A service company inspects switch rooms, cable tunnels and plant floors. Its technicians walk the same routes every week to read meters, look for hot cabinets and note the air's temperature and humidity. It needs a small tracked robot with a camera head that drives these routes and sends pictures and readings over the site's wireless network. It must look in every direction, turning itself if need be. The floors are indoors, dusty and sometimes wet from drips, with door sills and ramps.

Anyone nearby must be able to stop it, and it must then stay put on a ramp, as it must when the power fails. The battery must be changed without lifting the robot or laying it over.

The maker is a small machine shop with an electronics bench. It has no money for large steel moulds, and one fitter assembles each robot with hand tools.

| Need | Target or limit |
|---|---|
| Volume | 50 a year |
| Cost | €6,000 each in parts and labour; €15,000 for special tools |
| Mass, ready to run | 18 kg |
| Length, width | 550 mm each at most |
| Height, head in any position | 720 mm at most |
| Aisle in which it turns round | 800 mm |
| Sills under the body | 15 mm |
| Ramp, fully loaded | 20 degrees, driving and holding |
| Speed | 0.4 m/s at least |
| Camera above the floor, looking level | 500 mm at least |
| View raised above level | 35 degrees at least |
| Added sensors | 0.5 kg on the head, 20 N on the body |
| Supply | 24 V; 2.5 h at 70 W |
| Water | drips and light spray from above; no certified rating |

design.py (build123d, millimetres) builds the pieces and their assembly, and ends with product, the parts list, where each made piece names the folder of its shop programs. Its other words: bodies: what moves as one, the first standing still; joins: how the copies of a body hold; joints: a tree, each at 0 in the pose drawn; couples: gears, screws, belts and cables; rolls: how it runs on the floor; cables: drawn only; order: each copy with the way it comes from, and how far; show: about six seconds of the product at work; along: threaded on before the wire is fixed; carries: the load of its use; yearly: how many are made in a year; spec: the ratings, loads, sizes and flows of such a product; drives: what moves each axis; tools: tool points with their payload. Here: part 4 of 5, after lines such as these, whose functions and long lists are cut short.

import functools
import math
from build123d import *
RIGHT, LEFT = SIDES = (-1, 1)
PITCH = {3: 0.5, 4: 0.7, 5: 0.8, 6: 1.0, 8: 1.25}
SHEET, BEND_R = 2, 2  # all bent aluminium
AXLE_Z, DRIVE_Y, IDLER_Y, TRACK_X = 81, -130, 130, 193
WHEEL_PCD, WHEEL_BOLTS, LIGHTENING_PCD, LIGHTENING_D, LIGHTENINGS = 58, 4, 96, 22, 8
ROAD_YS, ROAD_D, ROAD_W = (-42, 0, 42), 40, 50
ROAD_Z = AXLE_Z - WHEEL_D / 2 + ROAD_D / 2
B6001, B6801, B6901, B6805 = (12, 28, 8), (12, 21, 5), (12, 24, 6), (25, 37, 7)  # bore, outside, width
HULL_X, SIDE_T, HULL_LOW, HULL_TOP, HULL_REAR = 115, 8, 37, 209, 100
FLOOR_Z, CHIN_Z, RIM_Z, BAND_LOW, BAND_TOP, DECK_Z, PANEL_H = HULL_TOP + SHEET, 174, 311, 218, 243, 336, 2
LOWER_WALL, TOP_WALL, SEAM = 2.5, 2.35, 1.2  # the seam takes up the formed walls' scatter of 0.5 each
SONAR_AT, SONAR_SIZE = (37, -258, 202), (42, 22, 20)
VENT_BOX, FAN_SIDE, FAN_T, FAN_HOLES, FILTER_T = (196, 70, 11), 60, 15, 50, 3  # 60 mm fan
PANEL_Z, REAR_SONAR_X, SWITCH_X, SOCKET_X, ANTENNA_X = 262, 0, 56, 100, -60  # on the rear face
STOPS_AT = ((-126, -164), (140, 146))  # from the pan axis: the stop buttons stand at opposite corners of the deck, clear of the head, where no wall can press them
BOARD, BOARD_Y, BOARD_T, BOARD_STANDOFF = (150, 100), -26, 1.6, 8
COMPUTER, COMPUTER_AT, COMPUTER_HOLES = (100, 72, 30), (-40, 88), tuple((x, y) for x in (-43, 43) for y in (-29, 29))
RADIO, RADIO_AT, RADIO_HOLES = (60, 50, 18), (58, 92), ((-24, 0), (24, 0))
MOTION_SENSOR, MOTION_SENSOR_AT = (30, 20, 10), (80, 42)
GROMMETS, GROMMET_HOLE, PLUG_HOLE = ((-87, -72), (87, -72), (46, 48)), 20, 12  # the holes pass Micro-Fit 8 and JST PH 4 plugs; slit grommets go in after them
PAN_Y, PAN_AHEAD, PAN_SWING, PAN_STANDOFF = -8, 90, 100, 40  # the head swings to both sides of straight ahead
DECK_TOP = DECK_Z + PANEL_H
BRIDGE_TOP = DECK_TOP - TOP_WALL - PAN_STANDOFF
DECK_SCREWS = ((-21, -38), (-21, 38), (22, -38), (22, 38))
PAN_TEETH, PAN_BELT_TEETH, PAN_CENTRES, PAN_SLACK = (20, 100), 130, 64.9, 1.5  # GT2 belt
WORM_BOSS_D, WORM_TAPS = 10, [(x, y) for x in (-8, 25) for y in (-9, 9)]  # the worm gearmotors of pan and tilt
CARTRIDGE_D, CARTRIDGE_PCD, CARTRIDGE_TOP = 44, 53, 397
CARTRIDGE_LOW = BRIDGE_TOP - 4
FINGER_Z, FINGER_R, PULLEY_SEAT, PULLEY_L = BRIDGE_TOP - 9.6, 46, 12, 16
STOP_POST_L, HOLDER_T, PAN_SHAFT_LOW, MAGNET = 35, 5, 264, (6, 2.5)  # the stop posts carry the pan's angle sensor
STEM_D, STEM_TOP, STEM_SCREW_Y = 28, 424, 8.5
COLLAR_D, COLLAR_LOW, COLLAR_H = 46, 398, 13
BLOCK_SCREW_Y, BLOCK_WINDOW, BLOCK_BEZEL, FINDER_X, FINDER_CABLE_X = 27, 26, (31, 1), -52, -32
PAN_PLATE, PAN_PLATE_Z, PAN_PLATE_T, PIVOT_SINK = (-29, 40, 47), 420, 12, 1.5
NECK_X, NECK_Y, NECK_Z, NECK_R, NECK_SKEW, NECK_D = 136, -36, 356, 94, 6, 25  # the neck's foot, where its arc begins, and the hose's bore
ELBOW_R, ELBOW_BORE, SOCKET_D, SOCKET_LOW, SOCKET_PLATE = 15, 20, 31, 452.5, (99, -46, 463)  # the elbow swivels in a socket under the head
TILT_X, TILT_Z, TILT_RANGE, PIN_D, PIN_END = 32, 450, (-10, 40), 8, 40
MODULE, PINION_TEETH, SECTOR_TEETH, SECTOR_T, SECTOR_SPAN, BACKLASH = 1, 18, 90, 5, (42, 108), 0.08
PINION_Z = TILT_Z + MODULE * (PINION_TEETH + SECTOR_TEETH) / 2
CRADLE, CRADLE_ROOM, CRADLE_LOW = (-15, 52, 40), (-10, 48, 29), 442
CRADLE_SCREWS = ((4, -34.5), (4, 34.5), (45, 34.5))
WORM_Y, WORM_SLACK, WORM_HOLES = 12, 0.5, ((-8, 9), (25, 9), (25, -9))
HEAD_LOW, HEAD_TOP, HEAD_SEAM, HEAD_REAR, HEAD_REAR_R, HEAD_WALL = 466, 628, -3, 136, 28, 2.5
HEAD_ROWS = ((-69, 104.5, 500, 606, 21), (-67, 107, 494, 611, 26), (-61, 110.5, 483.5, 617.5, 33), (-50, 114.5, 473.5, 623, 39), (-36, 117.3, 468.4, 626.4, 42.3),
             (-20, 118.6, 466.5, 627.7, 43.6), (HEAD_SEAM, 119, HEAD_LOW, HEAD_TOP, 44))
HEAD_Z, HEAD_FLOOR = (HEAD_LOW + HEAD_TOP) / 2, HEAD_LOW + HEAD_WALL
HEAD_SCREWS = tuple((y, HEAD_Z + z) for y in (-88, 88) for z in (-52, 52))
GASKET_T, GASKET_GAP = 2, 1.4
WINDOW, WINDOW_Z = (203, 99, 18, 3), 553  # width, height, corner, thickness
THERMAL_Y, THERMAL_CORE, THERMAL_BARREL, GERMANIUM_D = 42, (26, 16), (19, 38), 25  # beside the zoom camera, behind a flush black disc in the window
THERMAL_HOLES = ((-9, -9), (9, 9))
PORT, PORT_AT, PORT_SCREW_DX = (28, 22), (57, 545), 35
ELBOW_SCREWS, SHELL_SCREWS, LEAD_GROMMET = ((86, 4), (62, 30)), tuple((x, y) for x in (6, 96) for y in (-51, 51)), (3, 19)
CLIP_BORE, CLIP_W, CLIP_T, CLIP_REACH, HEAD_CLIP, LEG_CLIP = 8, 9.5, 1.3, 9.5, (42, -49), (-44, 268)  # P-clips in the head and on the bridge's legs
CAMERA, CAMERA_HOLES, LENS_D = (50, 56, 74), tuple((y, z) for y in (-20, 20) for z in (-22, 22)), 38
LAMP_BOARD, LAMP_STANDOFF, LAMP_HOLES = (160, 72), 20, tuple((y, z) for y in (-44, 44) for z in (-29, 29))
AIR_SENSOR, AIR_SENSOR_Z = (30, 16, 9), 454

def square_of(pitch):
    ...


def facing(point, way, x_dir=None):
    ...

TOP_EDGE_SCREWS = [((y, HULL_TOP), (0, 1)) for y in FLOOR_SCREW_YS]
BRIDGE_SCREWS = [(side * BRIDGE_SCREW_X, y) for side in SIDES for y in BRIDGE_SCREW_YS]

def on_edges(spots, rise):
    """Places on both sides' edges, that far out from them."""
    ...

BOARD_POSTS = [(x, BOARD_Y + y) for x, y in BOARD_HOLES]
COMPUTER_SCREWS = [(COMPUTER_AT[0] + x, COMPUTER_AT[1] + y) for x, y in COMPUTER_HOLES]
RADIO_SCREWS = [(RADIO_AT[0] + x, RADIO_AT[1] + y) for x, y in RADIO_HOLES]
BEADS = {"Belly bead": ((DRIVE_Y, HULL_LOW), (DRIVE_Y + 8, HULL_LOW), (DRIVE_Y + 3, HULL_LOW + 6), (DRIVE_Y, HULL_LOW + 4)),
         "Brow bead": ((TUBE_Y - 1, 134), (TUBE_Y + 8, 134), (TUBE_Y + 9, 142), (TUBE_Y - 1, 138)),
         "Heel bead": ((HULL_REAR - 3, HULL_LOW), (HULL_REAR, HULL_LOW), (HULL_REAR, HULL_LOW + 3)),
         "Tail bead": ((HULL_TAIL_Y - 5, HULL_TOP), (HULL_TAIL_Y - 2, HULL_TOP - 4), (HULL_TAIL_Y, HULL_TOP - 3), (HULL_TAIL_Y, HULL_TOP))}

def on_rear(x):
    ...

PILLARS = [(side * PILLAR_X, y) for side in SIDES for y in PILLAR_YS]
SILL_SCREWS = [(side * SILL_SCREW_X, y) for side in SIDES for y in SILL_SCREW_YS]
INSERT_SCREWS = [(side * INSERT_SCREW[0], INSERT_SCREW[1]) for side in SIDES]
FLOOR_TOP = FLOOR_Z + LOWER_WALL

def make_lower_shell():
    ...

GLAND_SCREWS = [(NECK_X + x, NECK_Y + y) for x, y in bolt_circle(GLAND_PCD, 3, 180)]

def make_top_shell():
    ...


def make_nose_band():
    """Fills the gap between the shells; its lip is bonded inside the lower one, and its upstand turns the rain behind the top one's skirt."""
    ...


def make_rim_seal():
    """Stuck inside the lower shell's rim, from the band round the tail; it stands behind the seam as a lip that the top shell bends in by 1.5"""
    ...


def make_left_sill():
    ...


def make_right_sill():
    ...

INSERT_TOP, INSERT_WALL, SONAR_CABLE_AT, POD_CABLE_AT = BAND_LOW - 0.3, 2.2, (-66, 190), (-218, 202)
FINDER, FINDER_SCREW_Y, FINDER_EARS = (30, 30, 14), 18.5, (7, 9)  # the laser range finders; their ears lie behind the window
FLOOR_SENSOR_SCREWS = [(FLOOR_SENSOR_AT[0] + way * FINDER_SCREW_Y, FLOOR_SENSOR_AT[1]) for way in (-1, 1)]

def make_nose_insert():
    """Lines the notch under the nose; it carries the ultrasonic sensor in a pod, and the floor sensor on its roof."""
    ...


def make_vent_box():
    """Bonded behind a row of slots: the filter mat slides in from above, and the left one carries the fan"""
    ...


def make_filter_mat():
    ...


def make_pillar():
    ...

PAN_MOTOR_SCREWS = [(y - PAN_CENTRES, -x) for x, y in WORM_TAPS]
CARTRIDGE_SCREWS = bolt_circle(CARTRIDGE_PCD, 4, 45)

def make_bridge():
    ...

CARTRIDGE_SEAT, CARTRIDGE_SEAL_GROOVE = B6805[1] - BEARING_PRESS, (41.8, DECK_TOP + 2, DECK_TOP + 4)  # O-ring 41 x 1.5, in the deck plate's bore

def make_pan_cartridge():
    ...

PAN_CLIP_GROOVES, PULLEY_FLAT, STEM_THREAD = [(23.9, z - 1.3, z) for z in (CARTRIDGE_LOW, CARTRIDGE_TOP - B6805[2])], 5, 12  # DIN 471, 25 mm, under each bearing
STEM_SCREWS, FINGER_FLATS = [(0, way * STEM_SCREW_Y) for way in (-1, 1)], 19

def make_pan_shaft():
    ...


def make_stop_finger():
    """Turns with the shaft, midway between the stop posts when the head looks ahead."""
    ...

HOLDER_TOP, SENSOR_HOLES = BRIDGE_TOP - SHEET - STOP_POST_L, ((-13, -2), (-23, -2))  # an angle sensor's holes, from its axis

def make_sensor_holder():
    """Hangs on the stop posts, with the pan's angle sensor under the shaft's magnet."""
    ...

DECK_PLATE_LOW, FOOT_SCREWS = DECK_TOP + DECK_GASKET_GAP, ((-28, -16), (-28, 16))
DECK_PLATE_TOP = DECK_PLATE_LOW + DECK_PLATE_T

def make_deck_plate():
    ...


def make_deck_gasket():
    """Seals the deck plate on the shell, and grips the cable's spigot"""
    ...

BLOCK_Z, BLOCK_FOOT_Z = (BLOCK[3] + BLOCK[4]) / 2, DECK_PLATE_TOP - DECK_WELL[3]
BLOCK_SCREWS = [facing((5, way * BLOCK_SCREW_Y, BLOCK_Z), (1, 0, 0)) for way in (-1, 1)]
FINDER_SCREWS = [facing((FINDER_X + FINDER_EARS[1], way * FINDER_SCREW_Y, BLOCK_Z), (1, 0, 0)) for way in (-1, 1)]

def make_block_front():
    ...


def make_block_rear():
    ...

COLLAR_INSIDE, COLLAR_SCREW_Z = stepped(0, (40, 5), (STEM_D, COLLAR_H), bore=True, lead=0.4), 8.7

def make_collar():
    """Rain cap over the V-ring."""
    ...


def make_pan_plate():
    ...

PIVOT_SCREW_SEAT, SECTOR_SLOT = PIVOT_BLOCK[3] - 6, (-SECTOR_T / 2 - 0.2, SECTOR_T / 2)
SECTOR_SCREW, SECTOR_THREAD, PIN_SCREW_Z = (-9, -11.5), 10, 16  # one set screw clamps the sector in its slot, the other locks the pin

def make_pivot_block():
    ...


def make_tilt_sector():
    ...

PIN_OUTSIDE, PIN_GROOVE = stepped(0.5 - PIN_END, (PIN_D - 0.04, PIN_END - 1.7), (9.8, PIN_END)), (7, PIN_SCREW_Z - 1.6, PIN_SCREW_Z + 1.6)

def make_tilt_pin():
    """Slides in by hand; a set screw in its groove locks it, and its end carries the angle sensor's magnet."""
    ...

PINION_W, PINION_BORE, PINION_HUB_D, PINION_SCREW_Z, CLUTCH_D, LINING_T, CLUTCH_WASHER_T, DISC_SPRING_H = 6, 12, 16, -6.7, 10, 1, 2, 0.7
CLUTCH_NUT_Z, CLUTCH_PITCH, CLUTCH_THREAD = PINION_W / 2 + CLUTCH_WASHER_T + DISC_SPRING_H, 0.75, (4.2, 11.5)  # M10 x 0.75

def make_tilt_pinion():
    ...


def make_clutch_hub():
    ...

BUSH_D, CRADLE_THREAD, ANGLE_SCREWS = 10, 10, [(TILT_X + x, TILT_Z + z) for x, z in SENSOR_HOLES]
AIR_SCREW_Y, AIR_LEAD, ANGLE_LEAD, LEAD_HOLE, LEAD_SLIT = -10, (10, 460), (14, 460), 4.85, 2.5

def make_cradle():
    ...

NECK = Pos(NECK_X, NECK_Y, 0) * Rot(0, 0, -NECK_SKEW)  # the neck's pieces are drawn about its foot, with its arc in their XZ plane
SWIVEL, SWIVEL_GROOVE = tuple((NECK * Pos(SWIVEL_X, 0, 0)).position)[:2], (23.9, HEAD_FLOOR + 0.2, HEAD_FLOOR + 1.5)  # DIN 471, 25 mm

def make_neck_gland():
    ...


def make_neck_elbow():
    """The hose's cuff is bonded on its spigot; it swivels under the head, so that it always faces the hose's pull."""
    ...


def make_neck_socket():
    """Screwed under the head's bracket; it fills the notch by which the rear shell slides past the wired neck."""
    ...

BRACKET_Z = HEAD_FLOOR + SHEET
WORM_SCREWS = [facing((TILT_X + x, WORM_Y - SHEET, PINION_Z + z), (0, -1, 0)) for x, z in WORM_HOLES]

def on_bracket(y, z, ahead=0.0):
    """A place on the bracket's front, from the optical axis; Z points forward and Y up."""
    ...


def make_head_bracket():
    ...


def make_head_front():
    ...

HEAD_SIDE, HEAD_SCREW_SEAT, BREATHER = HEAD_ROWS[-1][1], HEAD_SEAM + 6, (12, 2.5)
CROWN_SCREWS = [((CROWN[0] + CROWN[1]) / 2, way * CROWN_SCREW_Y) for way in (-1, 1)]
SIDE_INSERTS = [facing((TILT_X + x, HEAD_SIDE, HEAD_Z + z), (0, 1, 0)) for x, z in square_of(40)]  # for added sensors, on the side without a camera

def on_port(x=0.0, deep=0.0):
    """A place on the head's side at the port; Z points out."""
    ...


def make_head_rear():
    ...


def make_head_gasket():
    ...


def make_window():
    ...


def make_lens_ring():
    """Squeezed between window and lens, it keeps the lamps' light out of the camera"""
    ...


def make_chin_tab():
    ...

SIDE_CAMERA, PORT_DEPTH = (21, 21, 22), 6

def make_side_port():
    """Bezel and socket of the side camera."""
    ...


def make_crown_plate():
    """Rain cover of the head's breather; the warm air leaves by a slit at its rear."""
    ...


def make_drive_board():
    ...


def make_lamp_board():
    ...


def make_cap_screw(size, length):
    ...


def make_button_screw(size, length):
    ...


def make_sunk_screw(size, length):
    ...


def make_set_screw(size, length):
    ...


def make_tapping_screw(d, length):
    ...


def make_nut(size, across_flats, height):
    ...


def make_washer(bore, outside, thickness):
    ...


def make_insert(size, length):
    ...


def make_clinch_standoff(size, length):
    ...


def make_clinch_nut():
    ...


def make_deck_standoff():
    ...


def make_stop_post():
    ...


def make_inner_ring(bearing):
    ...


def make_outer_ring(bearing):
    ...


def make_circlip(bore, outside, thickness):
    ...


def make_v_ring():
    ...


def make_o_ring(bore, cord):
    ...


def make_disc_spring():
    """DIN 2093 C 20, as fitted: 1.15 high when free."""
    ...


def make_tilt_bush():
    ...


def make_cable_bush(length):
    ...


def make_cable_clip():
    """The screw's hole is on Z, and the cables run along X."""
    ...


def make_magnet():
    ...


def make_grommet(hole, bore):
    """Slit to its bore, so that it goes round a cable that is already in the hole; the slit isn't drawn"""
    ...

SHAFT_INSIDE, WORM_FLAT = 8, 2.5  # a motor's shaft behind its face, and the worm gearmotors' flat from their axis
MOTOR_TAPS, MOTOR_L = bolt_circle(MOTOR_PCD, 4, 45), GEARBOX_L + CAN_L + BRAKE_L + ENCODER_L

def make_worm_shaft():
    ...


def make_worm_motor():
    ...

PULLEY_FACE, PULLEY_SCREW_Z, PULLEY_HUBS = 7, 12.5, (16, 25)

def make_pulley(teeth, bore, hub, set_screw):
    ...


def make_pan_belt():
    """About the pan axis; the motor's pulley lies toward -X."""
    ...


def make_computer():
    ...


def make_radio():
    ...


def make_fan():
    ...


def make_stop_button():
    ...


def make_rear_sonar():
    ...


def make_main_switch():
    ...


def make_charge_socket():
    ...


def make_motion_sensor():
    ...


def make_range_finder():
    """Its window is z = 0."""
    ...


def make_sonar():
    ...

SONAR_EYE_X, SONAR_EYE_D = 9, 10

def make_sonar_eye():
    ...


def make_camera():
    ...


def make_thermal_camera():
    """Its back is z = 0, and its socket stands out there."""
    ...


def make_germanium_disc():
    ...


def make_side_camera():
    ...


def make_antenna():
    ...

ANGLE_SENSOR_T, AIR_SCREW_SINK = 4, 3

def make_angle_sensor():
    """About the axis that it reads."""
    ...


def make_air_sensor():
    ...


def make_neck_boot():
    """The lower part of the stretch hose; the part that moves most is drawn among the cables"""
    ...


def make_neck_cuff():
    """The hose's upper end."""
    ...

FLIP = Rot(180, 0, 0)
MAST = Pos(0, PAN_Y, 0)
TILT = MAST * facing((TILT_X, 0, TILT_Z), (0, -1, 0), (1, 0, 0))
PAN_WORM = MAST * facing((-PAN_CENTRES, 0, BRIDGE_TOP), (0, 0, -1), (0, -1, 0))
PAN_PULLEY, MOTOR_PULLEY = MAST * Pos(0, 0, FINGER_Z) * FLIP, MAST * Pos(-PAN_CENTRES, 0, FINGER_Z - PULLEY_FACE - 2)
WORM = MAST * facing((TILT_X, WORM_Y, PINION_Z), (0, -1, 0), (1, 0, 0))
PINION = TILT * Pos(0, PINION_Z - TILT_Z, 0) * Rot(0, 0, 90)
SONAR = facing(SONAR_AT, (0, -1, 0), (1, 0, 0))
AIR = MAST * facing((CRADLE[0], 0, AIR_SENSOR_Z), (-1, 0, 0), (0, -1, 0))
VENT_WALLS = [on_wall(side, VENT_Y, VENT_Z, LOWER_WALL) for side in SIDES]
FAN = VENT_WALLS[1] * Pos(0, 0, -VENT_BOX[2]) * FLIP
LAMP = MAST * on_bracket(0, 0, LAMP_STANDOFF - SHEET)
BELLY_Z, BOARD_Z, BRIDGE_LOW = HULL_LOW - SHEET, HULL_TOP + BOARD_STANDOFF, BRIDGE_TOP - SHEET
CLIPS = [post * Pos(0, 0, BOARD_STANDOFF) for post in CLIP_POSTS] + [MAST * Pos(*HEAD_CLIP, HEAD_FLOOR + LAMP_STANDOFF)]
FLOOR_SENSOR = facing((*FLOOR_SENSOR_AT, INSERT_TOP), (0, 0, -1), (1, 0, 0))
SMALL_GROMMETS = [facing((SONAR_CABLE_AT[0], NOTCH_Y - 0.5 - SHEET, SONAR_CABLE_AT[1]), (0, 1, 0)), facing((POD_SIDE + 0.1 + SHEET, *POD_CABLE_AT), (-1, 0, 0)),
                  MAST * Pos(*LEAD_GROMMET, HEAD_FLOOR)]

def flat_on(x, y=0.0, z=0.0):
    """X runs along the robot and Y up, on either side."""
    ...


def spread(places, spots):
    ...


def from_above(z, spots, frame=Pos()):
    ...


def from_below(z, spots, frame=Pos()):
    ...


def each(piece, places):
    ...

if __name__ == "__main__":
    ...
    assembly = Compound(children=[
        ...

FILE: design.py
        Pos(0, BOARD_Y, BOARD_Z) * make_drive_board(),  # Drive board-1
        *each(make_cap_screw(3, 6), from_above(BOARD_Z + BOARD_T, BOARD_POSTS)),  # Board screw
        Pos(*COMPUTER_AT, FLOOR_Z) * make_computer(),  # Computer-1
        Pos(*RADIO_AT, FLOOR_Z) * make_radio(),  # Radio-1
        *each(make_cap_screw(3, 6), from_below(HULL_TOP, COMPUTER_SCREWS + RADIO_SCREWS)),  # Computer screw
        Pos(*MOTION_SENSOR_AT, FLOOR_Z) * make_motion_sensor(),  # Motion sensor-1
        *each(make_grommet(GROMMET_HOLE, 5), from_above(HULL_TOP, GROMMETS)),  # Grommet
        *each(make_grommet(PLUG_HOLE, 4), SMALL_GROMMETS),  # Small grommet

        Pos() * make_lower_shell(),  # Lower shell-1
        *each(make_button_screw(4, 12), on_edges(TOP_EDGE_SCREWS, SHEET + LOWER_WALL)),  # Floor screw
        Pos() * make_nose_band(),  # Nose band-1
        Pos() * make_rim_seal(),  # Rim seal-1
        Pos() * make_right_sill(),  # Right sill-1
        Pos() * make_left_sill(),  # Left sill-1
        *each(make_tapping_screw(2.9, 9.5), from_above(FLOOR_TOP, SILL_SCREWS)),  # Sill screw
        Pos() * make_nose_insert(),  # Nose insert-1
        *each(make_tapping_screw(2.9, 9.5), from_below(CHIN_Z, INSERT_SCREWS)),  # Nose screw
        SONAR * make_sonar(),  # Ultrasonic sensor-1
        *each(make_sonar_eye(), spread([SONAR], [(side * SONAR_EYE_X, 0, -4) for side in SIDES])),  # Ultrasonic transducer
        SONAR * facing((0, -SONAR_SIZE[1] / 2 - 2.5, -SONAR_SIZE[2] / 2), (0, -1, 0)) * make_cap_screw(3, 6),  # Sensor screw-1
        *each(make_vent_box(), VENT_WALLS),  # Vent box
        *each(make_filter_mat(), spread(VENT_WALLS, [(0, 0, -FILTER_T)])),  # Filter mat
        FAN * make_fan(),  # Fan-1
        *each(make_tapping_screw(3.5, 22), from_above(FAN_T, square_of(FAN_HOLES), FAN)),  # Fan screw
        on_rear(ANTENNA_X) * Pos(0, 0, -LOWER_WALL) * FLIP * make_antenna(),  # Antenna-1
        on_rear(REAR_SONAR_X) * make_rear_sonar(),  # Rear sonar-1
        on_rear(SWITCH_X) * make_main_switch(),  # Main switch-1
        on_rear(SOCKET_X) * make_charge_socket(),  # Charge socket-1
        on_rear(REAR_SONAR_X) * Pos(0, 0, -LOWER_WALL) * FLIP * make_nut(22, 25, 3),  # Rear sonar nut-1
        on_rear(SWITCH_X) * Pos(0, 0, -LOWER_WALL) * FLIP * make_nut(22, 25, 3),  # Main switch nut-1
        on_rear(SOCKET_X) * Pos(0, 0, -LOWER_WALL) * FLIP * make_nut(16, 19, 3),  # Charge socket nut-1
        Pos() * make_top_shell(),  # Top shell-1
        *each(make_stop_button(), from_above(DECK_Z, STOPS_AT, MAST)),  # Stop button
        *each(make_nut(16, 19, 3), from_below(DECK_Z - TOP_WALL, STOPS_AT, MAST)),  # Stop button nut
        *each(make_pillar(), from_above(FLOOR_TOP, PILLARS)),  # Pillar
        *each(make_insert(4, 8), from_below(FLOOR_TOP, PILLARS)),  # Pillar insert
        *each(make_insert(4, 8), from_above(DECK_Z, PILLARS)),  # Deck insert
        *each(make_button_screw(4, 10), from_below(FLOOR_Z, PILLARS)),  # Pillar screw

        MAST * make_bridge(),  # Bridge-1
        *each(make_clinch_nut(), from_above(FLOOR_TOP + SHEET, BRIDGE_SCREWS)),  # Bridge nut
        *each(make_button_screw(4, 10), from_below(HULL_TOP, BRIDGE_SCREWS)),  # Bridge screw
        MAST * make_pan_cartridge(),  # Pan cartridge-1
        MAST * Pos(0, 0, sum(CARTRIDGE_SEAL_GROOVE[1:]) / 2) * make_o_ring(41, 1.5),  # Cartridge seal-1
        *each(make_button_screw(4, 8), from_below(BRIDGE_LOW, CARTRIDGE_SCREWS, MAST)),  # Cartridge screw
        *each(make_inner_ring(B6805), [MAST * Pos(0, 0, z) for z in (CARTRIDGE_LOW, CARTRIDGE_TOP - B6805[2])]),  # Pan bearing inner ring
        *each(make_outer_ring(B6805), [MAST * Pos(0, 0, z) for z in (CARTRIDGE_LOW, CARTRIDGE_TOP - B6805[2])]),  # Pan bearing outer ring
        MAST * make_pan_shaft(),  # Pan shaft-1
        *[MAST * Pos(0, 0, top - 1.2) * make_circlip(d, 28.6, 1.2) for d, _, top in PAN_CLIP_GROOVES],  # Pan circlip
        MAST * Pos(0, 0, FINGER_Z) * Rot(0, 0, -PAN_AHEAD) * make_stop_finger(),  # Stop finger-1
        PAN_PULLEY * make_pulley(PAN_TEETH[1], PULLEY_SEAT, PULLEY_HUBS[1], 4),  # Pan pulley-1
        PAN_PULLEY * facing((PULLEY_FLAT + 6, 0, PULLEY_SCREW_Z), (1, 0, 0)) * make_set_screw(4, 6),  # Pan pulley screw-1
        PAN_WORM * make_worm_motor(),  # Pan motor-1
        PAN_WORM * Rot(0, 0, -90) * make_worm_shaft(),  # Pan motor shaft-1
        *each(make_cap_screw(3, 6), from_below(BRIDGE_LOW, PAN_MOTOR_SCREWS, MAST)),  # Pan motor screw
        MOTOR_PULLEY * make_pulley(PAN_TEETH[0], 6, PULLEY_HUBS[0], 3),  # Motor pulley-1
        MOTOR_PULLEY * facing((WORM_FLAT + 5, 0, PULLEY_SCREW_Z), (1, 0, 0)) * make_set_screw(3, 5),  # Motor pulley screw-1
        PAN_PULLEY * Pos(0, 0, 1 + PULLEY_FACE / 2) * make_pan_belt(),  # Pan belt-1
        MAST * Pos(0, 0, HOLDER_TOP) * make_sensor_holder(),  # Sensor holder-1
        *each(make_cap_screw(4, 12), from_below(HOLDER_TOP - HOLDER_T, DECK_SCREWS[:2], MAST)),  # Holder screw
        *each(make_tapping_screw(2.9, 9.5), from_above(HOLDER_TOP + ANGLE_SENSOR_T, SENSOR_HOLES, MAST)),  # Pan sensor screw
        *each(make_deck_standoff(), from_above(BRIDGE_TOP, DECK_SCREWS, MAST)),  # Deck standoff
        *each(make_stop_post(), from_below(BRIDGE_LOW, DECK_SCREWS[:2], MAST)),  # Stop post
        *each(make_button_screw(4, 8), from_below(BRIDGE_LOW, DECK_SCREWS[2:], MAST)),  # Standoff screw
        MAST * Pos(0, 0, DECK_TOP) * make_deck_gasket(),  # Deck gasket-1
        MAST * Pos(0, 0, DECK_PLATE_LOW) * make_deck_plate(),  # Deck plate-1
        *each(make_sunk_screw(4, 16), from_above(DECK_PLATE_TOP, DECK_SCREWS, MAST)),  # Deck screw
        MAST * make_block_front(),  # Block front-1
        MAST * make_block_rear(),  # Block rear-1
        *each(make_insert(3, 6), from_below(BLOCK_FOOT_Z, FOOT_SCREWS, MAST)),  # Block insert
        *each(make_sunk_screw(3, 10), from_below(DECK_PLATE_LOW, FOOT_SCREWS, MAST)),  # Foot screw
        *each(make_tapping_screw(2.9, 13), [MAST * place for place in BLOCK_SCREWS]),  # Block screw
        *each(make_range_finder(), [MAST * facing((FINDER_X, 0, BLOCK_Z), (-1, 0, 0), (0, -1, 0)), FLOOR_SENSOR]),  # Range finder
        *each(make_tapping_screw(2.9, 9.5), [MAST * place for place in FINDER_SCREWS] + from_above(INSERT_TOP + FINDER_EARS[1], FLOOR_SENSOR_SCREWS)),  # Finder screw
        MAST * Pos(0, 0, CARTRIDGE_TOP) * make_v_ring(),  # V-ring-1
        MAST * Pos(0, 0, COLLAR_LOW) * make_collar(),  # Collar-1
        MAST * facing((0, (STEM_D - 0.04) / 2 + 8, COLLAR_LOW + COLLAR_SCREW_Z), (0, 1, 0)) * make_set_screw(4, 8),  # Collar screw-1
        MAST * Pos(0, 0, PAN_PLATE_Z) * make_pan_plate(),  # Pan plate-1
        MAST * Pos(NECK_X, NECK_Y, DECK_Z) * make_neck_gland(),  # Neck gland-1
        *each(make_tapping_screw(2.2, 7), from_below(DECK_Z - TOP_WALL, GLAND_SCREWS, MAST)),  # Gland screw
        MAST * NECK * make_neck_boot(),  # Neck boot-1

        TILT * make_pivot_block(),  # Pivot block-1
        *each(make_cap_screw(5, 30), from_above(PIVOT_SCREW_SEAT, STEM_SCREWS, MAST)),  # Stem screw
        TILT * Pos(0, 0, -SECTOR_T / 2) * make_tilt_sector(),  # Tilt sector-1
        TILT * make_tilt_pin(),  # Tilt pin-1
        TILT * facing((*SECTOR_SCREW, -SECTOR_T / 2 - 8), (0, 0, -1)) * make_set_screw(4, 8),  # Sector screw-1
        TILT * facing((0, PIN_GROOVE[0] / 2 + 4, PIN_SCREW_Z), (0, 1, 0)) * make_set_screw(3, 4),  # Pin screw-1
        *each(make_magnet(), [TILT * Pos(0, 0, PIN_OUTSIDE[0][1]), MAST * Pos(0, 0, PAN_SHAFT_LOW)]),  # Angle magnet
        MAST * make_cradle(),  # Cradle-1

        *each(make_tilt_bush(), [TILT * turn * Pos(0, 0, CRADLE_ROOM[2]) for turn in (Pos(), FLIP)]),  # Tilt bush
        MAST * facing((ANGLE_LEAD[0], CRADLE_ROOM[2], ANGLE_LEAD[1]), (0, 1, 0)) * make_cable_bush(CRADLE[2] - CRADLE_ROOM[2]),  # Cable bush-1
        MAST * facing((CRADLE[0], *AIR_LEAD), (1, 0, 0)) * make_cable_bush(CRADLE_ROOM[0] - CRADLE[0]),  # Short cable bush-1
        *each(make_angle_sensor(), [TILT * Pos(0, 0, -CRADLE[2] - ANGLE_SENSOR_T), MAST * Pos(0, 0, HOLDER_TOP)]),  # Angle sensor
        *each(make_cap_screw(3, 10), [MAST * facing((x, CRADLE[2] + ANGLE_SENSOR_T, z), (0, 1, 0)) for x, z in ANGLE_SCREWS]),  # Angle sensor screw
        AIR * make_air_sensor(),  # Air sensor-1
        AIR * Pos(-AIR_SCREW_Y, 0, AIR_SENSOR[2] - AIR_SCREW_SINK) * make_cap_screw(3, 10),  # Air sensor screw-1
        MAST * make_head_bracket(),  # Head bracket-1
        *each(make_cap_screw(4, 10), from_above(BRACKET_Z, CRADLE_SCREWS, MAST)),  # Cradle screw
        *each(make_clinch_nut(), from_above(BRACKET_Z, ELBOW_SCREWS + SHELL_SCREWS, MAST)),  # Bracket nut
        WORM * make_worm_motor(),  # Tilt motor-1
        WORM * Rot(0, 0, 90) * make_worm_shaft(),  # Tilt motor shaft-1
        *each(make_cap_screw(3, 6), [MAST * place for place in WORM_SCREWS]),  # Tilt motor screw
        PINION * make_tilt_pinion(),  # Tilt pinion-1
        PINION * make_clutch_hub(),  # Clutch hub-1
        PINION * Pos(0, 0, -PINION_W / 2 - LINING_T) * make_washer(PINION_BORE + 0.2, PINION_HUB_D, LINING_T),  # Clutch lining-1
        PINION * Pos(0, 0, PINION_W / 2) * make_washer(10.5, 20, CLUTCH_WASHER_T),  # Clutch washer-1
        PINION * Pos(0, 0, CLUTCH_NUT_Z - DISC_SPRING_H) * make_disc_spring(),  # Disc spring-1
        PINION * Pos(0, 0, CLUTCH_NUT_Z) * make_nut(CLUTCH_D, 16, 5),  # Clutch nut-1
        PINION * facing((WORM_FLAT + 4, 0, PINION_SCREW_Z), (1, 0, 0)) * make_set_screw(3, 4),  # Pinion screw-1
        MAST * on_bracket(0, 0, -SHEET) * make_camera(),  # Camera-1
        *each(make_cap_screw(3, 6), [MAST * on_bracket(*p) for p in CAMERA_HOLES]),  # Camera screw
        MAST * on_bracket(THERMAL_Y, 0) * make_thermal_camera(),  # Thermal camera-1
        *each(make_cap_screw(3, 6), [MAST * on_bracket(THERMAL_Y + y, z, -SHEET) * FLIP for y, z in THERMAL_HOLES]),  # Thermal camera screw
        *each(make_clinch_standoff(3, LAMP_STANDOFF), [MAST * on_bracket(*p, -SHEET) for p in LAMP_HOLES] + from_above(HEAD_FLOOR, [HEAD_CLIP], MAST)),  # Lamp standoff
        *each(make_cable_clip(), CLIPS),  # Cable clip
        *each(make_cap_screw(3, 6), spread(CLIPS, [(0, 0, 2 * CLIP_T)])),  # Clip screw
        LAMP * make_lamp_board(),  # Lamp board-1
        *each(make_cap_screw(3, 6), from_above(BOARD_T, LAMP_HOLES, LAMP)),  # Lamp screw
        MAST * make_head_rear(),  # Head rear-1
        MAST * make_neck_socket(),  # Neck socket-1
        MAST * NECK * make_neck_elbow(),  # Neck elbow-1
        MAST * NECK * make_neck_cuff(),  # Neck cuff-1
        MAST * Pos(*SWIVEL, SWIVEL_GROOVE[1]) * make_circlip(SWIVEL_GROOVE[0], 28.6, 1.2),  # Neck circlip-1
        *each(make_button_screw(4, 10), from_below(SOCKET_PLATE[2], ELBOW_SCREWS, MAST)),  # Elbow screw
        *each(make_button_screw(4, 8), from_below(HEAD_LOW, SHELL_SCREWS, MAST)),  # Shell screw
        MAST * on_port() * make_side_port(),  # Side port-1
        *each(make_tapping_screw(2.2, 7), [MAST * on_port(way * PORT_SCREW_DX) for way in (-1, 1)]),  # Port screw
        MAST * on_port(0, PORT_DEPTH) * make_side_camera(),  # Side camera-1
        MAST * Pos(0, 0, HEAD_TOP) * make_crown_plate(),  # Crown plate-1
        *each(make_insert(3, 4), from_below(HEAD_TOP, CROWN_SCREWS, MAST)),  # Crown insert
        *each(make_cap_screw(3, 6), from_below(HEAD_TOP - HEAD_WALL, CROWN_SCREWS, MAST)),  # Crown screw
        MAST * make_head_front(),  # Head front-1
        *each(make_insert(4, 8), [MAST * facing((HEAD_SEAM + 2, y, z), (1, 0, 0)) for y, z in HEAD_SCREWS]),  # Head insert
        *each(make_insert(4, 8), [MAST * place for place in SIDE_INSERTS]),  # Side insert
        *each(make_cap_screw(4, 12), [MAST * facing((HEAD_SCREW_SEAT, y, z), (1, 0, 0)) for y, z in HEAD_SCREWS]),  # Head screw
        MAST * flat_on(HEAD_SEAM - GASKET_T, 0, HEAD_Z) * make_head_gasket(),  # Head gasket-1
        MAST * flat_on(HEAD_ROWS[0][0], 0, WINDOW_Z) * make_window(),  # Window-1
        MAST * flat_on(HEAD_ROWS[0][0], THERMAL_Y, WINDOW_Z) * make_germanium_disc(),  # Germanium disc-1
        MAST * flat_on(HEAD_ROWS[0][0] + WINDOW[3], 0, WINDOW_Z) * make_lens_ring(),  # Lens ring-1
        MAST * make_chin_tab(),  # Chin tab-1
    ])


# ---------------------------------------------------------------- product

YELLOW, BLUE, WHITE, BLACK, GREY = "#e8a81c", "#1a8fd0", "#f2f2f2", "#1b1b1d", "#5c5e62"
ALUMINIUM, BENT, STAINLESS, ACETAL = "aluminium 6061-T6", "aluminium 5052-H32", "stainless steel 303", "acetal (POM)"
ANODISED, GRAPHITE = f"{BLACK} anodised aluminium", "#38383c anodised aluminium"
MADE = {
    (ALUMINIUM, GRAPHITE): ("Right hull side", "Left hull side", "Cross tube"),
    (ALUMINIUM, ANODISED): ("Track frame", "Frame spacer", "Tie bar", "Idler slider", "Tension lug", "Deck plate", "Pan cartridge", "Pan shaft", "Collar", "Pan plate", "Cradle",
                            "Road axle", "Tilt pin"),
    (ALUMINIUM, f"{GREY} anodised aluminium"): ("Pivot block", "Motor mount"),
    (ALUMINIUM, "aluminium"): ("Bearing housing", "Sprocket hub", "Idler hub", "Post sleeve"),
    (ALUMINIUM, f"{YELLOW} paint"): ("Right side plate", "Left side plate", "Rim ring"),
    ("aluminium 6063-T6", ANODISED): ("Post",),
    (BENT, ANODISED): ("Belly pan", "Rear wall", "Hatch", "Lid"),
    (BENT, "aluminium"): ("Battery strap", "Bridge", "Head bracket", "Tube strap", "Lead clamp"),
    (STAINLESS, "stainless steel"): ("Drive shaft", "Sleeve", "Short sleeve", "Plate sleeve", "Idler axle", "End cap", "Guard bar", "Clutch hub"),
    ("stainless steel 304", "stainless steel"): ("Clamp ring", "Stop finger"),
    ("brass C360", "brass"): ("Tilt sector",),
    ("steel C45", "blackened steel"): ("Tilt pinion",),
    (ACETAL, f"{BLACK} plastic"): ("Wheel half", "Toothed disc", "Idler spacer", "Road wheel", "Battery rail"),
    ("rubber NR", "#262626 rubber"): ("Track belt",),
    ("rubber EPDM", "black rubber"): ("Deck gasket",),
    ("ASA", f"{BLUE} plastic"): ("Lower shell",),
    ("ASA", f"{WHITE} plastic"): ("Top shell", "Pillar"),
    ("PA12", f"{YELLOW} paint"): ("Nose band", "Right sill", "Left sill", "Chin tab"),
    ("PA12", f"{WHITE} paint"): ("Head front", "Head rear"),
    ("PA12", f"{GREY} paint"): ("Block front", "Block rear"),
    ("PA12", f"{BLACK} plastic"): ("Tube liner", "Nose insert", "Vent box", "Neck gland", "Neck elbow", "Neck socket", "Side port", "Crown plate", "Lead block", "Sensor holder"),
    ("acrylic", "#0e0e12 plastic"): ("Window",),
    ("foam", "black foam"): ("Battery pad", "Filter mat", "Head gasket", "Hatch gasket", "Lens ring"),
    ("FR4", "green plastic"): ("Drive board", "Lamp board"),
}
STANDARD = {
    "ISO4762 M3x6": ("Board screw", "Computer screw", "Sensor screw", "Pan motor screw", "Tilt motor screw", "Camera screw", "Thermal camera screw", "Lamp screw", "Crown screw", "Clip screw"),
    "ISO4762 M3x10": ("Angle sensor screw", "Air sensor screw"), "ISO4762 M4x10": ("Housing screw", "Cradle screw"),
    "ISO4762 M4x12": ("Mount screw", "Motor screw", "Head screw", "Holder screw"), "ISO4762 M5x16": ("Lug screw",), "ISO4762 M5x30": ("Stem screw",), "ISO4762 M5x40": ("Wheel bolt",),
    "ISO4762 M6x16": ("Tie bolt",), "ISO4762 M6x35": ("Tension screw",), "ISO4762 M6x45": ("Frame bolt",), "ISO4762 M8x20": ("Road axle bolt",), "ISO4762 M8x30": ("Idler bolt",),
    "ISO7380 M4x8": ("Hatch screw", "Cartridge screw", "Standoff screw", "Shell screw"), "ISO7380 M4x10": ("Belly screw", "Wall screw", "Lid screw", "Pillar screw", "Elbow screw", "Bridge screw"),
    "ISO7380 M4x12": ("Floor screw",), "ISO7380 M4x16": ("Battery screw",),
    "ISO10642 M3x10": ("Foot screw",), "INSERT M3x6": ("Block insert",), "ISO10642 M4x16": ("Deck screw",), "ISO10642 M5x12": ("Front cap screw",), "ISO10642 M5x20": ("Rear cap screw",),
    "ISO4026 M3x4": ("Pinion screw", "Pin screw"), "ISO4026 M3x5": ("Motor pulley screw",), "ISO4026 M4x6": ("Pan pulley screw",), "ISO4026 M4x8": ("Collar screw", "Sector screw"),
    "TAPPING 2.2x7": ("Gland screw", "Port screw", "Lead clamp screw"), "INSERT M3x4": ("Crown insert",), "TAPPING 2.9x9.5": ("Sill screw", "Nose screw", "Finder screw", "Pan sensor screw"),
    "TAPPING 2.9x13": ("Strap screw", "Block screw"), "TAPPING 3.5x22": ("Fan screw",),
    "ISO7089 M6": ("Frame washer",), "ISO7089 M8": ("Idler washer",), "ISO7089 M10": ("Clutch washer",), "ISO4035 M10x0.75": ("Clutch nut",), "INSERT M4x8": ("Pillar insert", "Head insert", "Deck insert", "Side insert"), "CLINCH M4": ("Strap nut", "Bridge nut", "Bracket nut"),
    "STANDOFF M3x8": ("Board standoff",), "STANDOFF M3x20": ("Lamp standoff",), "STANDOFF M4x4": ("Hatch standoff",), "MAGNET 6x2.5": ("Angle magnet",),
    "ORING 45x1.5": ("Mount seal",), "ORING 41x1.5": ("Cartridge seal",),
    "BEARING 6001": ("Wheel bearing inner ring", "Wheel bearing outer ring"), "BEARING 6801": ("Plate bearing inner ring", "Plate bearing outer ring"),
    "BEARING 6901": ("Road bearing inner ring", "Road bearing outer ring"), "BEARING 6805": ("Pan bearing inner ring", "Pan bearing outer ring"),
}
BLACK_SCREWS = ("Port screw", "Deck screw", "Collar screw", "Block screw", "Mount screw", "Belly screw", "Wall screw", "Hatch screw", "Lid screw", "Frame bolt", "Frame washer", "Tie bolt", "Lug screw",
                "Nose screw", "Elbow screw", "Shell screw", "Bridge screw", "Road axle bolt")


def thread(d, start, end, male=False, pitch=None):
    return {"male": male, "d": d, "pitch": pitch or PITCH[d], "from": list(start), "to": list(end)}


def taps(d, spots, depth):
    return [thread(d, (*p, 0), (*p, depth)) for p in spots]


def unit(name, material, finish, grams, *tapped, **more):
    return {"bought": name, "material": material, "finish": finish, "grams": grams, **({"threads": list(tapped)} if tapped else {}), **more}


def panel_unit(piece, name, finish, grams, d, pitch, length, nut):
    return {piece: unit(name, "PA6", finish, grams, thread(d, (0, 0, 0), (0, 0, -length), True, pitch)),
            f"{piece} nut": unit(f"panel nut M{d} x {pitch}", "brass", "nickel", nut, thread(d, (0, 0, 0), (0, 0, nut), False, pitch))}


DRIVE_MOTOR = "planetary gear motor 42 mm, 24 V, 70 rpm, 4.3 N m, keyed shaft 12, with encoder and power-off brake 24 V 3 W (5.1 N m at the shaft)"
PAN_MOTOR = "self-locking worm gear motor, 24 V 0.3 A, 60 rpm, 0.28 N m, D shaft 6"
TILT_MOTOR = "self-locking worm gear motor, 24 V 0.3 A, 30 rpm, 0.5 N m, D shaft 6"
SONAR_UNIT = "ultrasonic distance sensor, sealed, 5 V 0.1 W, RS-485, 42 x 22 x 20"
HOSE = "self-retracting stretch hose, TPU on spring wire, 25 bore, 110 to 330 long"
UNITS = {
    "Drive motor": unit(DRIVE_MOTOR, "steel and zinc", "steel", 750, *taps(4, MOTOR_TAPS, -8)),
    "Drive motor shaft": unit(DRIVE_MOTOR, "steel C45", "steel", 23),
    "Track cord": unit("aramid cord fabric, dipped, 64 wide, 1 thick, wound endless 980 long", "aramid fabric", "#c8a83c fabric", 75, flexible=True),
    "Pan motor": unit(PAN_MOTOR, "steel and zinc", "zinc steel", 147, *taps(3, WORM_TAPS, -5)),
    "Pan motor shaft": unit(PAN_MOTOR, "steel C45", "steel", 4.6),
    "Tilt motor": unit(TILT_MOTOR, "steel and zinc", "zinc steel", 147, *taps(3, WORM_TAPS, -5)),
    "Tilt motor shaft": unit(TILT_MOTOR, "steel C45", "steel", 4.6),
    "Motor pulley": unit("timing pulley GT2, 20 teeth, 6 mm belt, bore 6", "aluminium 6061", "aluminium", 6, thread(3, (3, 0, PULLEY_SCREW_Z), (PULLEY_HUBS[0] / 2, 0, PULLEY_SCREW_Z))),
    "Pan pulley": unit("timing pulley GT2, 100 teeth, 6 mm belt, bore 12", "aluminium 6061", "aluminium", 80, thread(4, (PULLEY_SEAT / 2, 0, PULLEY_SCREW_Z), (PULLEY_HUBS[1] / 2, 0, PULLEY_SCREW_Z))),
    "Pan belt": unit("timing belt round-tooth 2 mm, 6 wide, endless, 260 long, 130 teeth", "rubber", "black rubber", 2, flexible=True),
    "Shaft seal": unit("rotary shaft seal 16 x 30 x 7, type A, nbr", "rubber NBR", "black rubber", 7.8),
    "V-ring": unit("V-ring seal VA-28, nbr", "rubber NBR", "black rubber", 1.6),
    "Bore circlip": unit("bore circlip DIN 472 28 x 1.2, groove 29.4 x 1.3", "spring steel", "black steel", 1.8, flexible=True),
    "Pan circlip": unit("shaft circlip DIN 471 25 x 1.2, groove 23.9 x 1.3", "spring steel", "black steel", 1.9, flexible=True),
    "Neck circlip": unit("shaft circlip DIN 471 25 x 1.2, groove 23.9 x 1.3", "spring steel", "black steel", 1.9, flexible=True),
    "Road circlip": unit("shaft circlip DIN 471 12 x 1, groove 11.5 x 1.1", "spring steel", "black steel", 0.5, flexible=True),
    "Disc spring": unit("disc spring DIN 2093 C 20 x 10.2 x 0.5, 1.15 high, 254 N", "spring steel", "black steel", 0.9, flexible=True),
    "Clutch lining": unit("friction washer 16 x 12.2 x 1, woven lining", "phenolic laminate", "#5a4630 plastic", 0.15),
    "Key": unit("parallel key DIN6885 A 4 x 4 x 16, steel C45", "steel C45", "steel", 1.9),
    "Tilt bush": unit("polymer flange bush, bore 8, outside 10, 10 long", "PA6", "dark grey plastic", 0.6),
    "Cable bush": unit("slit nylon sleeve 5 x 3.2 x 11", "PA6", "white plastic", 0.15),
    "Short cable bush": unit("slit nylon sleeve 5 x 3.2 x 5", "PA6", "white plastic", 0.07),
    "Deck standoff": unit("hexagon standoff M4 x 40", "brass", "nickel", 13, thread(4, (0, 0, 0), (0, 0, 10)), thread(4, (0, 0, PAN_STANDOFF), (0, 0, PAN_STANDOFF - 10))),
    "Stop post": unit("male-female hexagon standoff M4 x 35 + 8", "brass", "nickel", 12, thread(4, (0, 0, 0), (0, 0, -8), True), thread(4, (0, 0, STOP_POST_L), (0, 0, STOP_POST_L - 10))),
    "Cable clip": unit("nylon P-clip for 8 mm, 9.5 wide, M3", "PA6", "black plastic", 0.7),
    "Grommet": unit("slit rubber cable grommet, 20 mm hole, 5 mm bore, 2 mm panel", "rubber EPDM", "black rubber", 2.4, flexible=True),
    "Small grommet": unit("slit rubber cable grommet, 12 mm hole, 4 mm bore, 2 mm panel", "rubber EPDM", "black rubber", 0.9, flexible=True),
    "Rim seal": unit("self-adhesive EPDM sponge strip 12 x 3, 1000 long", "foam", "black foam", 6, flexible=True),
    **{name: unit("bead of MS polymer sealant, 214 long", "silicone", "black rubber", grams) for name, grams in zip(BEADS, (4, 6, 1.3, 2))},
    "Neck boot": unit(HOSE, "TPU", f"{BLACK} rubber", 12),
    "Neck cuff": unit(HOSE, "TPU", f"{BLACK} rubber", 2),
    "Battery": unit("lithium-ion battery 24 V 10 Ah (six cells in series) with protection board, thermistor and XT30 socket, 160 x 90 x 68", "lithium cells", "#24508c plastic", 1500),
    "Computer": unit("fanless embedded computer 12 V 12 W, 100 x 72 x 30", "aluminium 6061", "aluminium", 260, *taps(3, COMPUTER_HOLES, 6)),
    "Radio": unit("wireless LAN bridge 12 V 3 W, 60 x 50 x 18", "aluminium 6061", "black paint", 70, *taps(3, RADIO_HOLES, 6)),
    "Fan": unit("axial fan 60 x 60 x 15, 12 V 1.2 W, 28 m3/h", "PBT-GF30", "black plastic", 41),
    "Motion sensor": unit("inertial sensor module with gyroscope and compass, 5 V 0.2 W, RS-485, 30 x 20 x 10", "ABS", "black plastic", 8),
    "Range finder": unit("laser range finder 12 m, 5 V 0.6 W, RS-485, 30 x 30 x 14", "PC", "#0e0e12 plastic", 15),
    "Ultrasonic sensor": unit(SONAR_UNIT, "ABS", "#d8d8d8 plastic", 18, thread(3, (0, -SONAR_SIZE[1] / 2, -SONAR_SIZE[2] / 2), (0, 5 - SONAR_SIZE[1] / 2, -SONAR_SIZE[2] / 2))),
    "Ultrasonic transducer": unit(SONAR_UNIT, "aluminium", "black paint", 1),
    "Camera": unit("network zoom camera block 20 x with inputs for a thermal core and a second camera, 12 V 4 W, 50 x 56 x 112", "aluminium and glass", "black paint", 260, *taps(3, CAMERA_HOLES, -5)),
    "Thermal camera": unit("thermal camera core 256 x 192 with germanium lens, USB, 5 V 0.5 W, 26 x 26 x 38", "aluminium", "#0e0e12 paint", 35, *taps(3, [(-y, z) for y, z in THERMAL_HOLES], 5)),
    "Germanium disc": unit("germanium window 25 x 3, hard carbon coated", "germanium", "#0e0e12 plastic", 7.8),
    "Side camera": unit("wide-angle camera module, USB, 5 V 0.5 W, 21 x 21 x 25", "aluminium", "#0e0e12 paint", 16),
    "Antenna": unit("self-adhesive patch antenna 2.4 and 5 GHz, 36 x 46", "FR4", "black plastic", 4),
    "Angle sensor": unit("magnetic angle sensor module 12 bit, 5 V, pulse-width output", "PA6", "black plastic", 4),
    "Air sensor": unit("air temperature and humidity sensor, 5 V, 30 x 16 x 9", "ABS", "white plastic", 5),
    **panel_unit("Stop button", "emergency stop mushroom button, sealed, 16 mm hole, twist release, 2 NC", "red plastic", 25, 16, 1, 10, 3),
    **panel_unit("Rear sonar", "ultrasonic distance sensor, sealed, M22, 5 V 0.1 W, RS-485", "black plastic", 14, 22, 1, 14, 3),
    **panel_unit("Main switch", "latching push switch 22 mm, on-off, 24 V 20 A", "stainless steel", 30, 22, 1, 14, 3),
    **panel_unit("Charge socket", "GX aviation connector, 16 mm panel socket, 3 pins", "nickel", 10, 16, 1, 9, 3),
}
PIECES = {name: {"folder": name.lower().replace(" ", "_"), "material": material, "finish": finish} for (material, finish), names in MADE.items() for name in names}
PIECES |= {name: {"bought": size, **({"finish": "black steel"} if name in BLACK_SCREWS else {})} for size, names in STANDARD.items() for name in names} | UNITS


def lot(name, count=1, k=0):
    """The k-th lot of that many copies."""
    return [f"{name}-{k * count + n + 1}" for n in range(count)]


def nth(k, *names):
    return [f"{name}-{k + 1}" for name in names]


def joined(how, many, one):
    return [[copy, one, how] for copy in many]


def put(way, travel, *copies):
    return {"put": list(copies), "from": [round(v, 4) for v in way], "travel": travel}


def start(*copies):
    return {"put": list(copies)}


def group(name, *steps):
    return {"group": name, "steps": list(steps)}


def bearing(name, n):
    return nth(n, f"{name} bearing inner ring", f"{name} bearing outer ring")


def way_of(place):
    return tuple(place.z_axis.direction)


def one_by_one(name, places, travel=30):
    """Screws that point different ways."""
    ways = [tuple(round(v, 4) for v in way_of(place)) for place in places]
    return [put(way, travel, *[f"{name}-{n + 1}" for n, other in enumerate(ways) if other == way]) for way in dict.fromkeys(ways)]


HANDS = ("right", "left")
UPWARD, DOWNWARD, AHEAD, ASTERN, TO_RIGHT, TO_LEFT = (0, 0, 1), (0, 0, -1), (0, -1, 0), (0, 1, 0), (-1, 0, 0), (1, 0, 0)
OUT, IN = (TO_RIGHT, TO_LEFT), (TO_LEFT, TO_RIGHT)


def wheel_copies(k):
    return lot("Wheel half", 2, k) + nth(k, "Clamp ring") + lot("Wheel bolt", WHEEL_BOLTS, k)


BODIES = {"chassis": ["Right hull side-1"]}
JOINTS, COUPLES, JOINS = [], [], []  # the idlers' slides and the slots of the pan and tilt motors are set once and screwed tight, and aren't joints here
for k, (hand, side) in enumerate(zip(HANDS, SIDES)):
    BODIES[f"{hand} sprocket"] = (wheel_copies(k) + lot("Wheel bearing inner ring", 2, k) + nth(k, "Short sleeve", "Sleeve") + nth(k + 2, "Key") + nth(
        k, "Drive motor shaft", "Drive shaft", "Key", "Sprocket hub", "Toothed disc", "Rim ring", "Plate sleeve", "Plate bearing inner ring", "End cap", "Front cap screw"))
    BODIES[f"{hand} idler"] = wheel_copies(k + 2) + lot("Wheel bearing outer ring", 2, k + 2) + nth(k, "Idler hub", "Idler spacer") + nth(k + 2, "Bore circlip")
    for name, body, y in ((f"{hand} drive", f"{hand} sprocket", DRIVE_Y), (f"{hand} idler", f"{hand} idler", IDLER_Y)):
        JOINTS.append({"name": name, "type": "hinge", "on": "chassis", "moves": body, "at": [side * TRACK_X, y, AXLE_Z], "axis": [1, 0, 0]})
    COUPLES.append({"follows": f"{hand} idler", "drive": f"{hand} drive", "between": [f"Wheel half-{2 * k + 5}", f"Toothed disc-{k + 1}"], "belt": f"Track belt-{k + 1}"})
    for n, y in enumerate(ROAD_YS):
        name, wheel = f"{hand} road wheel {n + 1}", len(ROAD_YS) * k + n
        BODIES[name] = nth(wheel, "Road wheel") + lot("Road bearing outer ring", 2, wheel)
        JOINTS.append({"name": name, "type": "hinge", "on": "chassis", "moves": name, "at": [side * TRACK_X, y, ROAD_Z], "axis": [1, 0, 0]})
        COUPLES.append({"follows": name, "drive": f"{hand} drive", "between": [f"Road wheel-{wheel + 1}", f"Toothed disc-{k + 1}"], "belt": f"Track belt-{k + 1}"})
        JOINS += joined("press", lot("Road bearing outer ring", 2, wheel), f"Road wheel-{wheel + 1}")
    JOINS += joined("press", lot("Wheel bearing outer ring", 2, k + 2), f"Idler hub-{k + 1}")
    JOINS += [[f"Rim ring-{k + 1}", f"Wheel half-{2 * k + 2}", "snap"], [f"Shaft seal-{k + 1}", f"Bearing housing-{k + 1}", "press"],
              [f"Plate bearing outer ring-{k + 1}", f"{hand.title()} side plate-1", "press"], [f"Vent box-{k + 1}", "Lower shell-1", "glue"],
              [f"Filter mat-{k + 1}", f"Vent box-{k + 1}", "rests"], [f"Track belt-{k + 1}", f"Track cord-{k + 1}", "overmould"]]
BODIES["pan"] = lot("Pan bearing inner ring", 2) + lot("Pan circlip", 2) + lot("Stem screw", 2) + lot("Angle magnet", 2) + nth(
    0, "Pan shaft", "Stop finger", "Pan pulley", "Pan pulley screw", "V-ring", "Collar", "Collar screw", "Pan plate", "Pivot block", "Tilt sector", "Sector screw",
    "Tilt pin", "Pin screw")
BODIES["pan rotor"] = nth(0, "Pan motor shaft", "Motor pulley", "Motor pulley screw")
BODIES["head"] = nth(0, "Cradle", "Cable bush", "Short cable bush", "Angle sensor", "Air sensor", "Air sensor screw", "Head bracket", "Tilt motor", "Camera", "Lamp board", "Head rear", "Neck socket", "Side port",
                     "Thermal camera", "Side camera", "Crown plate", "Head front", "Head gasket", "Window", "Germanium disc", "Lens ring", "Chin tab")
BODIES["head"] += nth(2, "Cable clip", "Clip screw", "Small grommet") + [copy for name, count in (
    ("Tilt bush", 2), ("Angle sensor screw", 2), ("Cradle screw", 3), ("Bracket nut", 6), ("Tilt motor screw", 3), ("Camera screw", 4), ("Thermal camera screw", 2), ("Lamp standoff", 5), ("Lamp screw", 4),
    ("Elbow screw", 2), ("Shell screw", 4), ("Port screw", 2), ("Crown screw", 2), ("Crown insert", 2), ("Head insert", 4), ("Side insert", 4), ("Head screw", 4)) for copy in lot(name, count)]
BODIES["tilt rotor"] = nth(0, "Tilt motor shaft", "Clutch hub", "Clutch lining", "Tilt pinion", "Clutch washer", "Disc spring", "Clutch nut", "Pinion screw")
BODIES["neck elbow"] = nth(0, "Neck elbow", "Neck cuff", "Neck circlip")
JOINTS += [
    {"name": "pan", "type": "hinge", "on": "chassis", "moves": "pan", "at": [0, PAN_Y, CARTRIDGE_TOP], "axis": [0, 0, 1], "range": [PAN_AHEAD - PAN_SWING, PAN_AHEAD + PAN_SWING]},
    {"name": "pan rotor", "type": "hinge", "on": "chassis", "moves": "pan rotor", "at": [-PAN_CENTRES, PAN_Y, BRIDGE_TOP], "axis": [0, 0, 1]},
    {"name": "tilt", "type": "hinge", "on": "pan", "moves": "head", "at": [TILT_X, PAN_Y, TILT_Z], "axis": [0, 1, 0], "range": list(TILT_RANGE)},
    {"name": "tilt rotor", "type": "hinge", "on": "head", "moves": "tilt rotor", "at": [TILT_X, PAN_Y + WORM_Y, PINION_Z], "axis": [0, 1, 0]},
    {"name": "neck swivel", "type": "hinge", "on": "head", "moves": "neck elbow", "at": [SWIVEL[0], PAN_Y + SWIVEL[1], SOCKET_LOW], "axis": [0, 0, 1], "slack": True},
]
COUPLES += [
    {"follows": "pan rotor", "drive": "pan", "between": ["Motor pulley-1", "Pan pulley-1"], "belt": "Pan belt-1"},
    {"follows": "tilt rotor", "drive": "tilt", "ratio": SECTOR_TEETH / PINION_TEETH, "between": ["Tilt pinion-1", "Tilt sector-1"]},
]
# Printed nylon and the cross tube are bonded with methacrylate, the ASA pillars with solvent cement, and window, antenna, motion sensor and foam with acrylic tape
# Every screw in metal takes medium threadlocker, which also seals the holes through the hull's sides; it isn't listed as a join
JOINS += (joined("press", lot("Strap nut", 4), "Battery strap-1") + joined("press", lot("Board standoff", 6), "Lid-1") + joined("press", lot("Hatch standoff", 4), "Rear wall-1")
          + joined("press", lot("Bracket nut", 6) + lot("Lamp standoff", 5), "Head bracket-1") + joined("press", lot("Tilt bush", 2) + nth(0, "Cable bush", "Short cable bush"), "Cradle-1")
          + joined("press", lot("Block insert", 2), "Block front-1") + joined("press", lot("Bridge nut", 4) + lot("Board standoff", 2, 3), "Bridge-1")
          + joined("press", lot("Crown insert", 2), "Crown plate-1") + joined("press", lot("Head insert", 4), "Head front-1") + joined("press", lot("Side insert", 4), "Head rear-1") + joined("press", lot("Pan bearing outer ring", 2), "Pan cartridge-1")
          + [[f"{name}-{n}", f"Pillar-{n}", "press"] for name in ("Pillar insert", "Deck insert") for n in range(1, len(PILLARS) + 1)] + joined("glue", lot("Pillar", len(PILLARS)) + ["Neck gland-1"], "Top shell-1")
          + joined("glue", nth(0, "Window", "Chin tab", "Head gasket"), "Head front-1") + joined("glue", nth(0, "Lens ring", "Germanium disc"), "Window-1")
          + joined("glue", nth(0, "Nose band", "Rim seal", "Antenna"), "Lower shell-1") + joined("glue", nth(0, "Guard bar", "Lead block"), "Tube liner-1")
          + joined("glue", nth(0, "Right hull side", "Left hull side", "Tube liner"), "Cross tube-1") + joined("glue", ["Battery pad-2", "Hatch gasket-1"], "Hatch-1")
          + joined("glue", nth(0, "Belly bead", "Heel bead"), "Belly pan-1") + joined("glue", nth(0, "Brow bead", "Tail bead", "Motion sensor"), "Lid-1")
          + [["Angle magnet-1", "Tilt pin-1", "glue"], ["Angle magnet-2", "Pan shaft-1", "glue"], ["Side camera-1", "Side port-1", "glue"], ["Neck boot-1", "Neck gland-1", "glue"],
             ["Neck cuff-1", "Neck elbow-1", "glue"], ["Battery pad-1", "Battery strap-1", "glue"]])


def poured(*copies):
    return {"put": list(copies), "in_place": "poured"}


def drive_unit(k):
    out, keyway = OUT[k], (0, SIDES[k], 0)
    return group(f"{HANDS[k]} drive unit", start(*nth(k, "Motor mount")), put(IN[k], 20, *nth(k, "Mount seal")),
                 group(f"{HANDS[k]} motor", start(*nth(k, "Drive motor", "Drive motor shaft")), put(keyway, 20, *nth(k + 2, "Key"))), put(IN[k], 70, f"@{HANDS[k]} motor"),
                 put(out, 30, *lot("Motor screw", 4, k)), put(out, 30, *nth(k, "Drive shaft")),
                 put(out, 90, *nth(k, "Bearing housing")), put(out, 80, *lot("Housing screw", 4, k)), put(out, 70, *bearing("Wheel", 2 * k)), put(out, 70, *nth(k, "Short sleeve")),
                 put(out, 60, *bearing("Wheel", 2 * k + 1)), put(out, 50, *nth(k, "Bore circlip")), put(out, 50, *nth(k, "Sleeve")), put(out, 50, *nth(k, "Shaft seal")),
                 put(UPWARD, 20, *nth(k, "Key")))


def wheel(k, name, hub, middle, *more):
    """k counts the sprockets first, then the idlers."""
    inward = IN[k % 2]
    return group(name, start(*nth(k % 2, hub)), put(inward, 60, *nth(2 * k, "Wheel half")), put(inward, 40, *nth(k % 2, middle)), put(inward, 30, *nth(2 * k + 1, "Wheel half")),
                 put(inward, 30, *nth(k, "Clamp ring")), put(inward, 60, *lot("Wheel bolt", WHEEL_BOLTS, k)), *more)


def track_frame(k):
    out, inward, steps = OUT[k], IN[k], []
    for n in range(len(ROAD_YS) * k, len(ROAD_YS) * (k + 1)):
        steps += [put(out, 20, *nth(n, "Road axle")), put(inward, 30, *nth(n, "Road axle bolt")),
                  group(f"road wheel {n + 1}", start(*nth(n, "Road wheel")), put(inward, 20, *bearing("Road", 2 * n)), put(out, 20, *bearing("Road", 2 * n + 1))),
                  put(out, 60, f"@road wheel {n + 1}"), put(out, 10, *nth(n, "Road circlip"))]
    return group(f"{HANDS[k]} frame", start(*nth(k, "Track frame")), *steps, put(out, 20, *nth(k, "Idler axle")), put(inward, 20, *nth(k, "Idler slider")),
                 put(inward, 20, *nth(k, "Idler washer")), put(inward, 40, *nth(k, "Idler bolt")), put(inward, 20, *nth(k, "Tension lug")), put(out, 30, *lot("Lug screw", 2, k)),
                 put(ASTERN, 50, *nth(k, "Tension screw")))
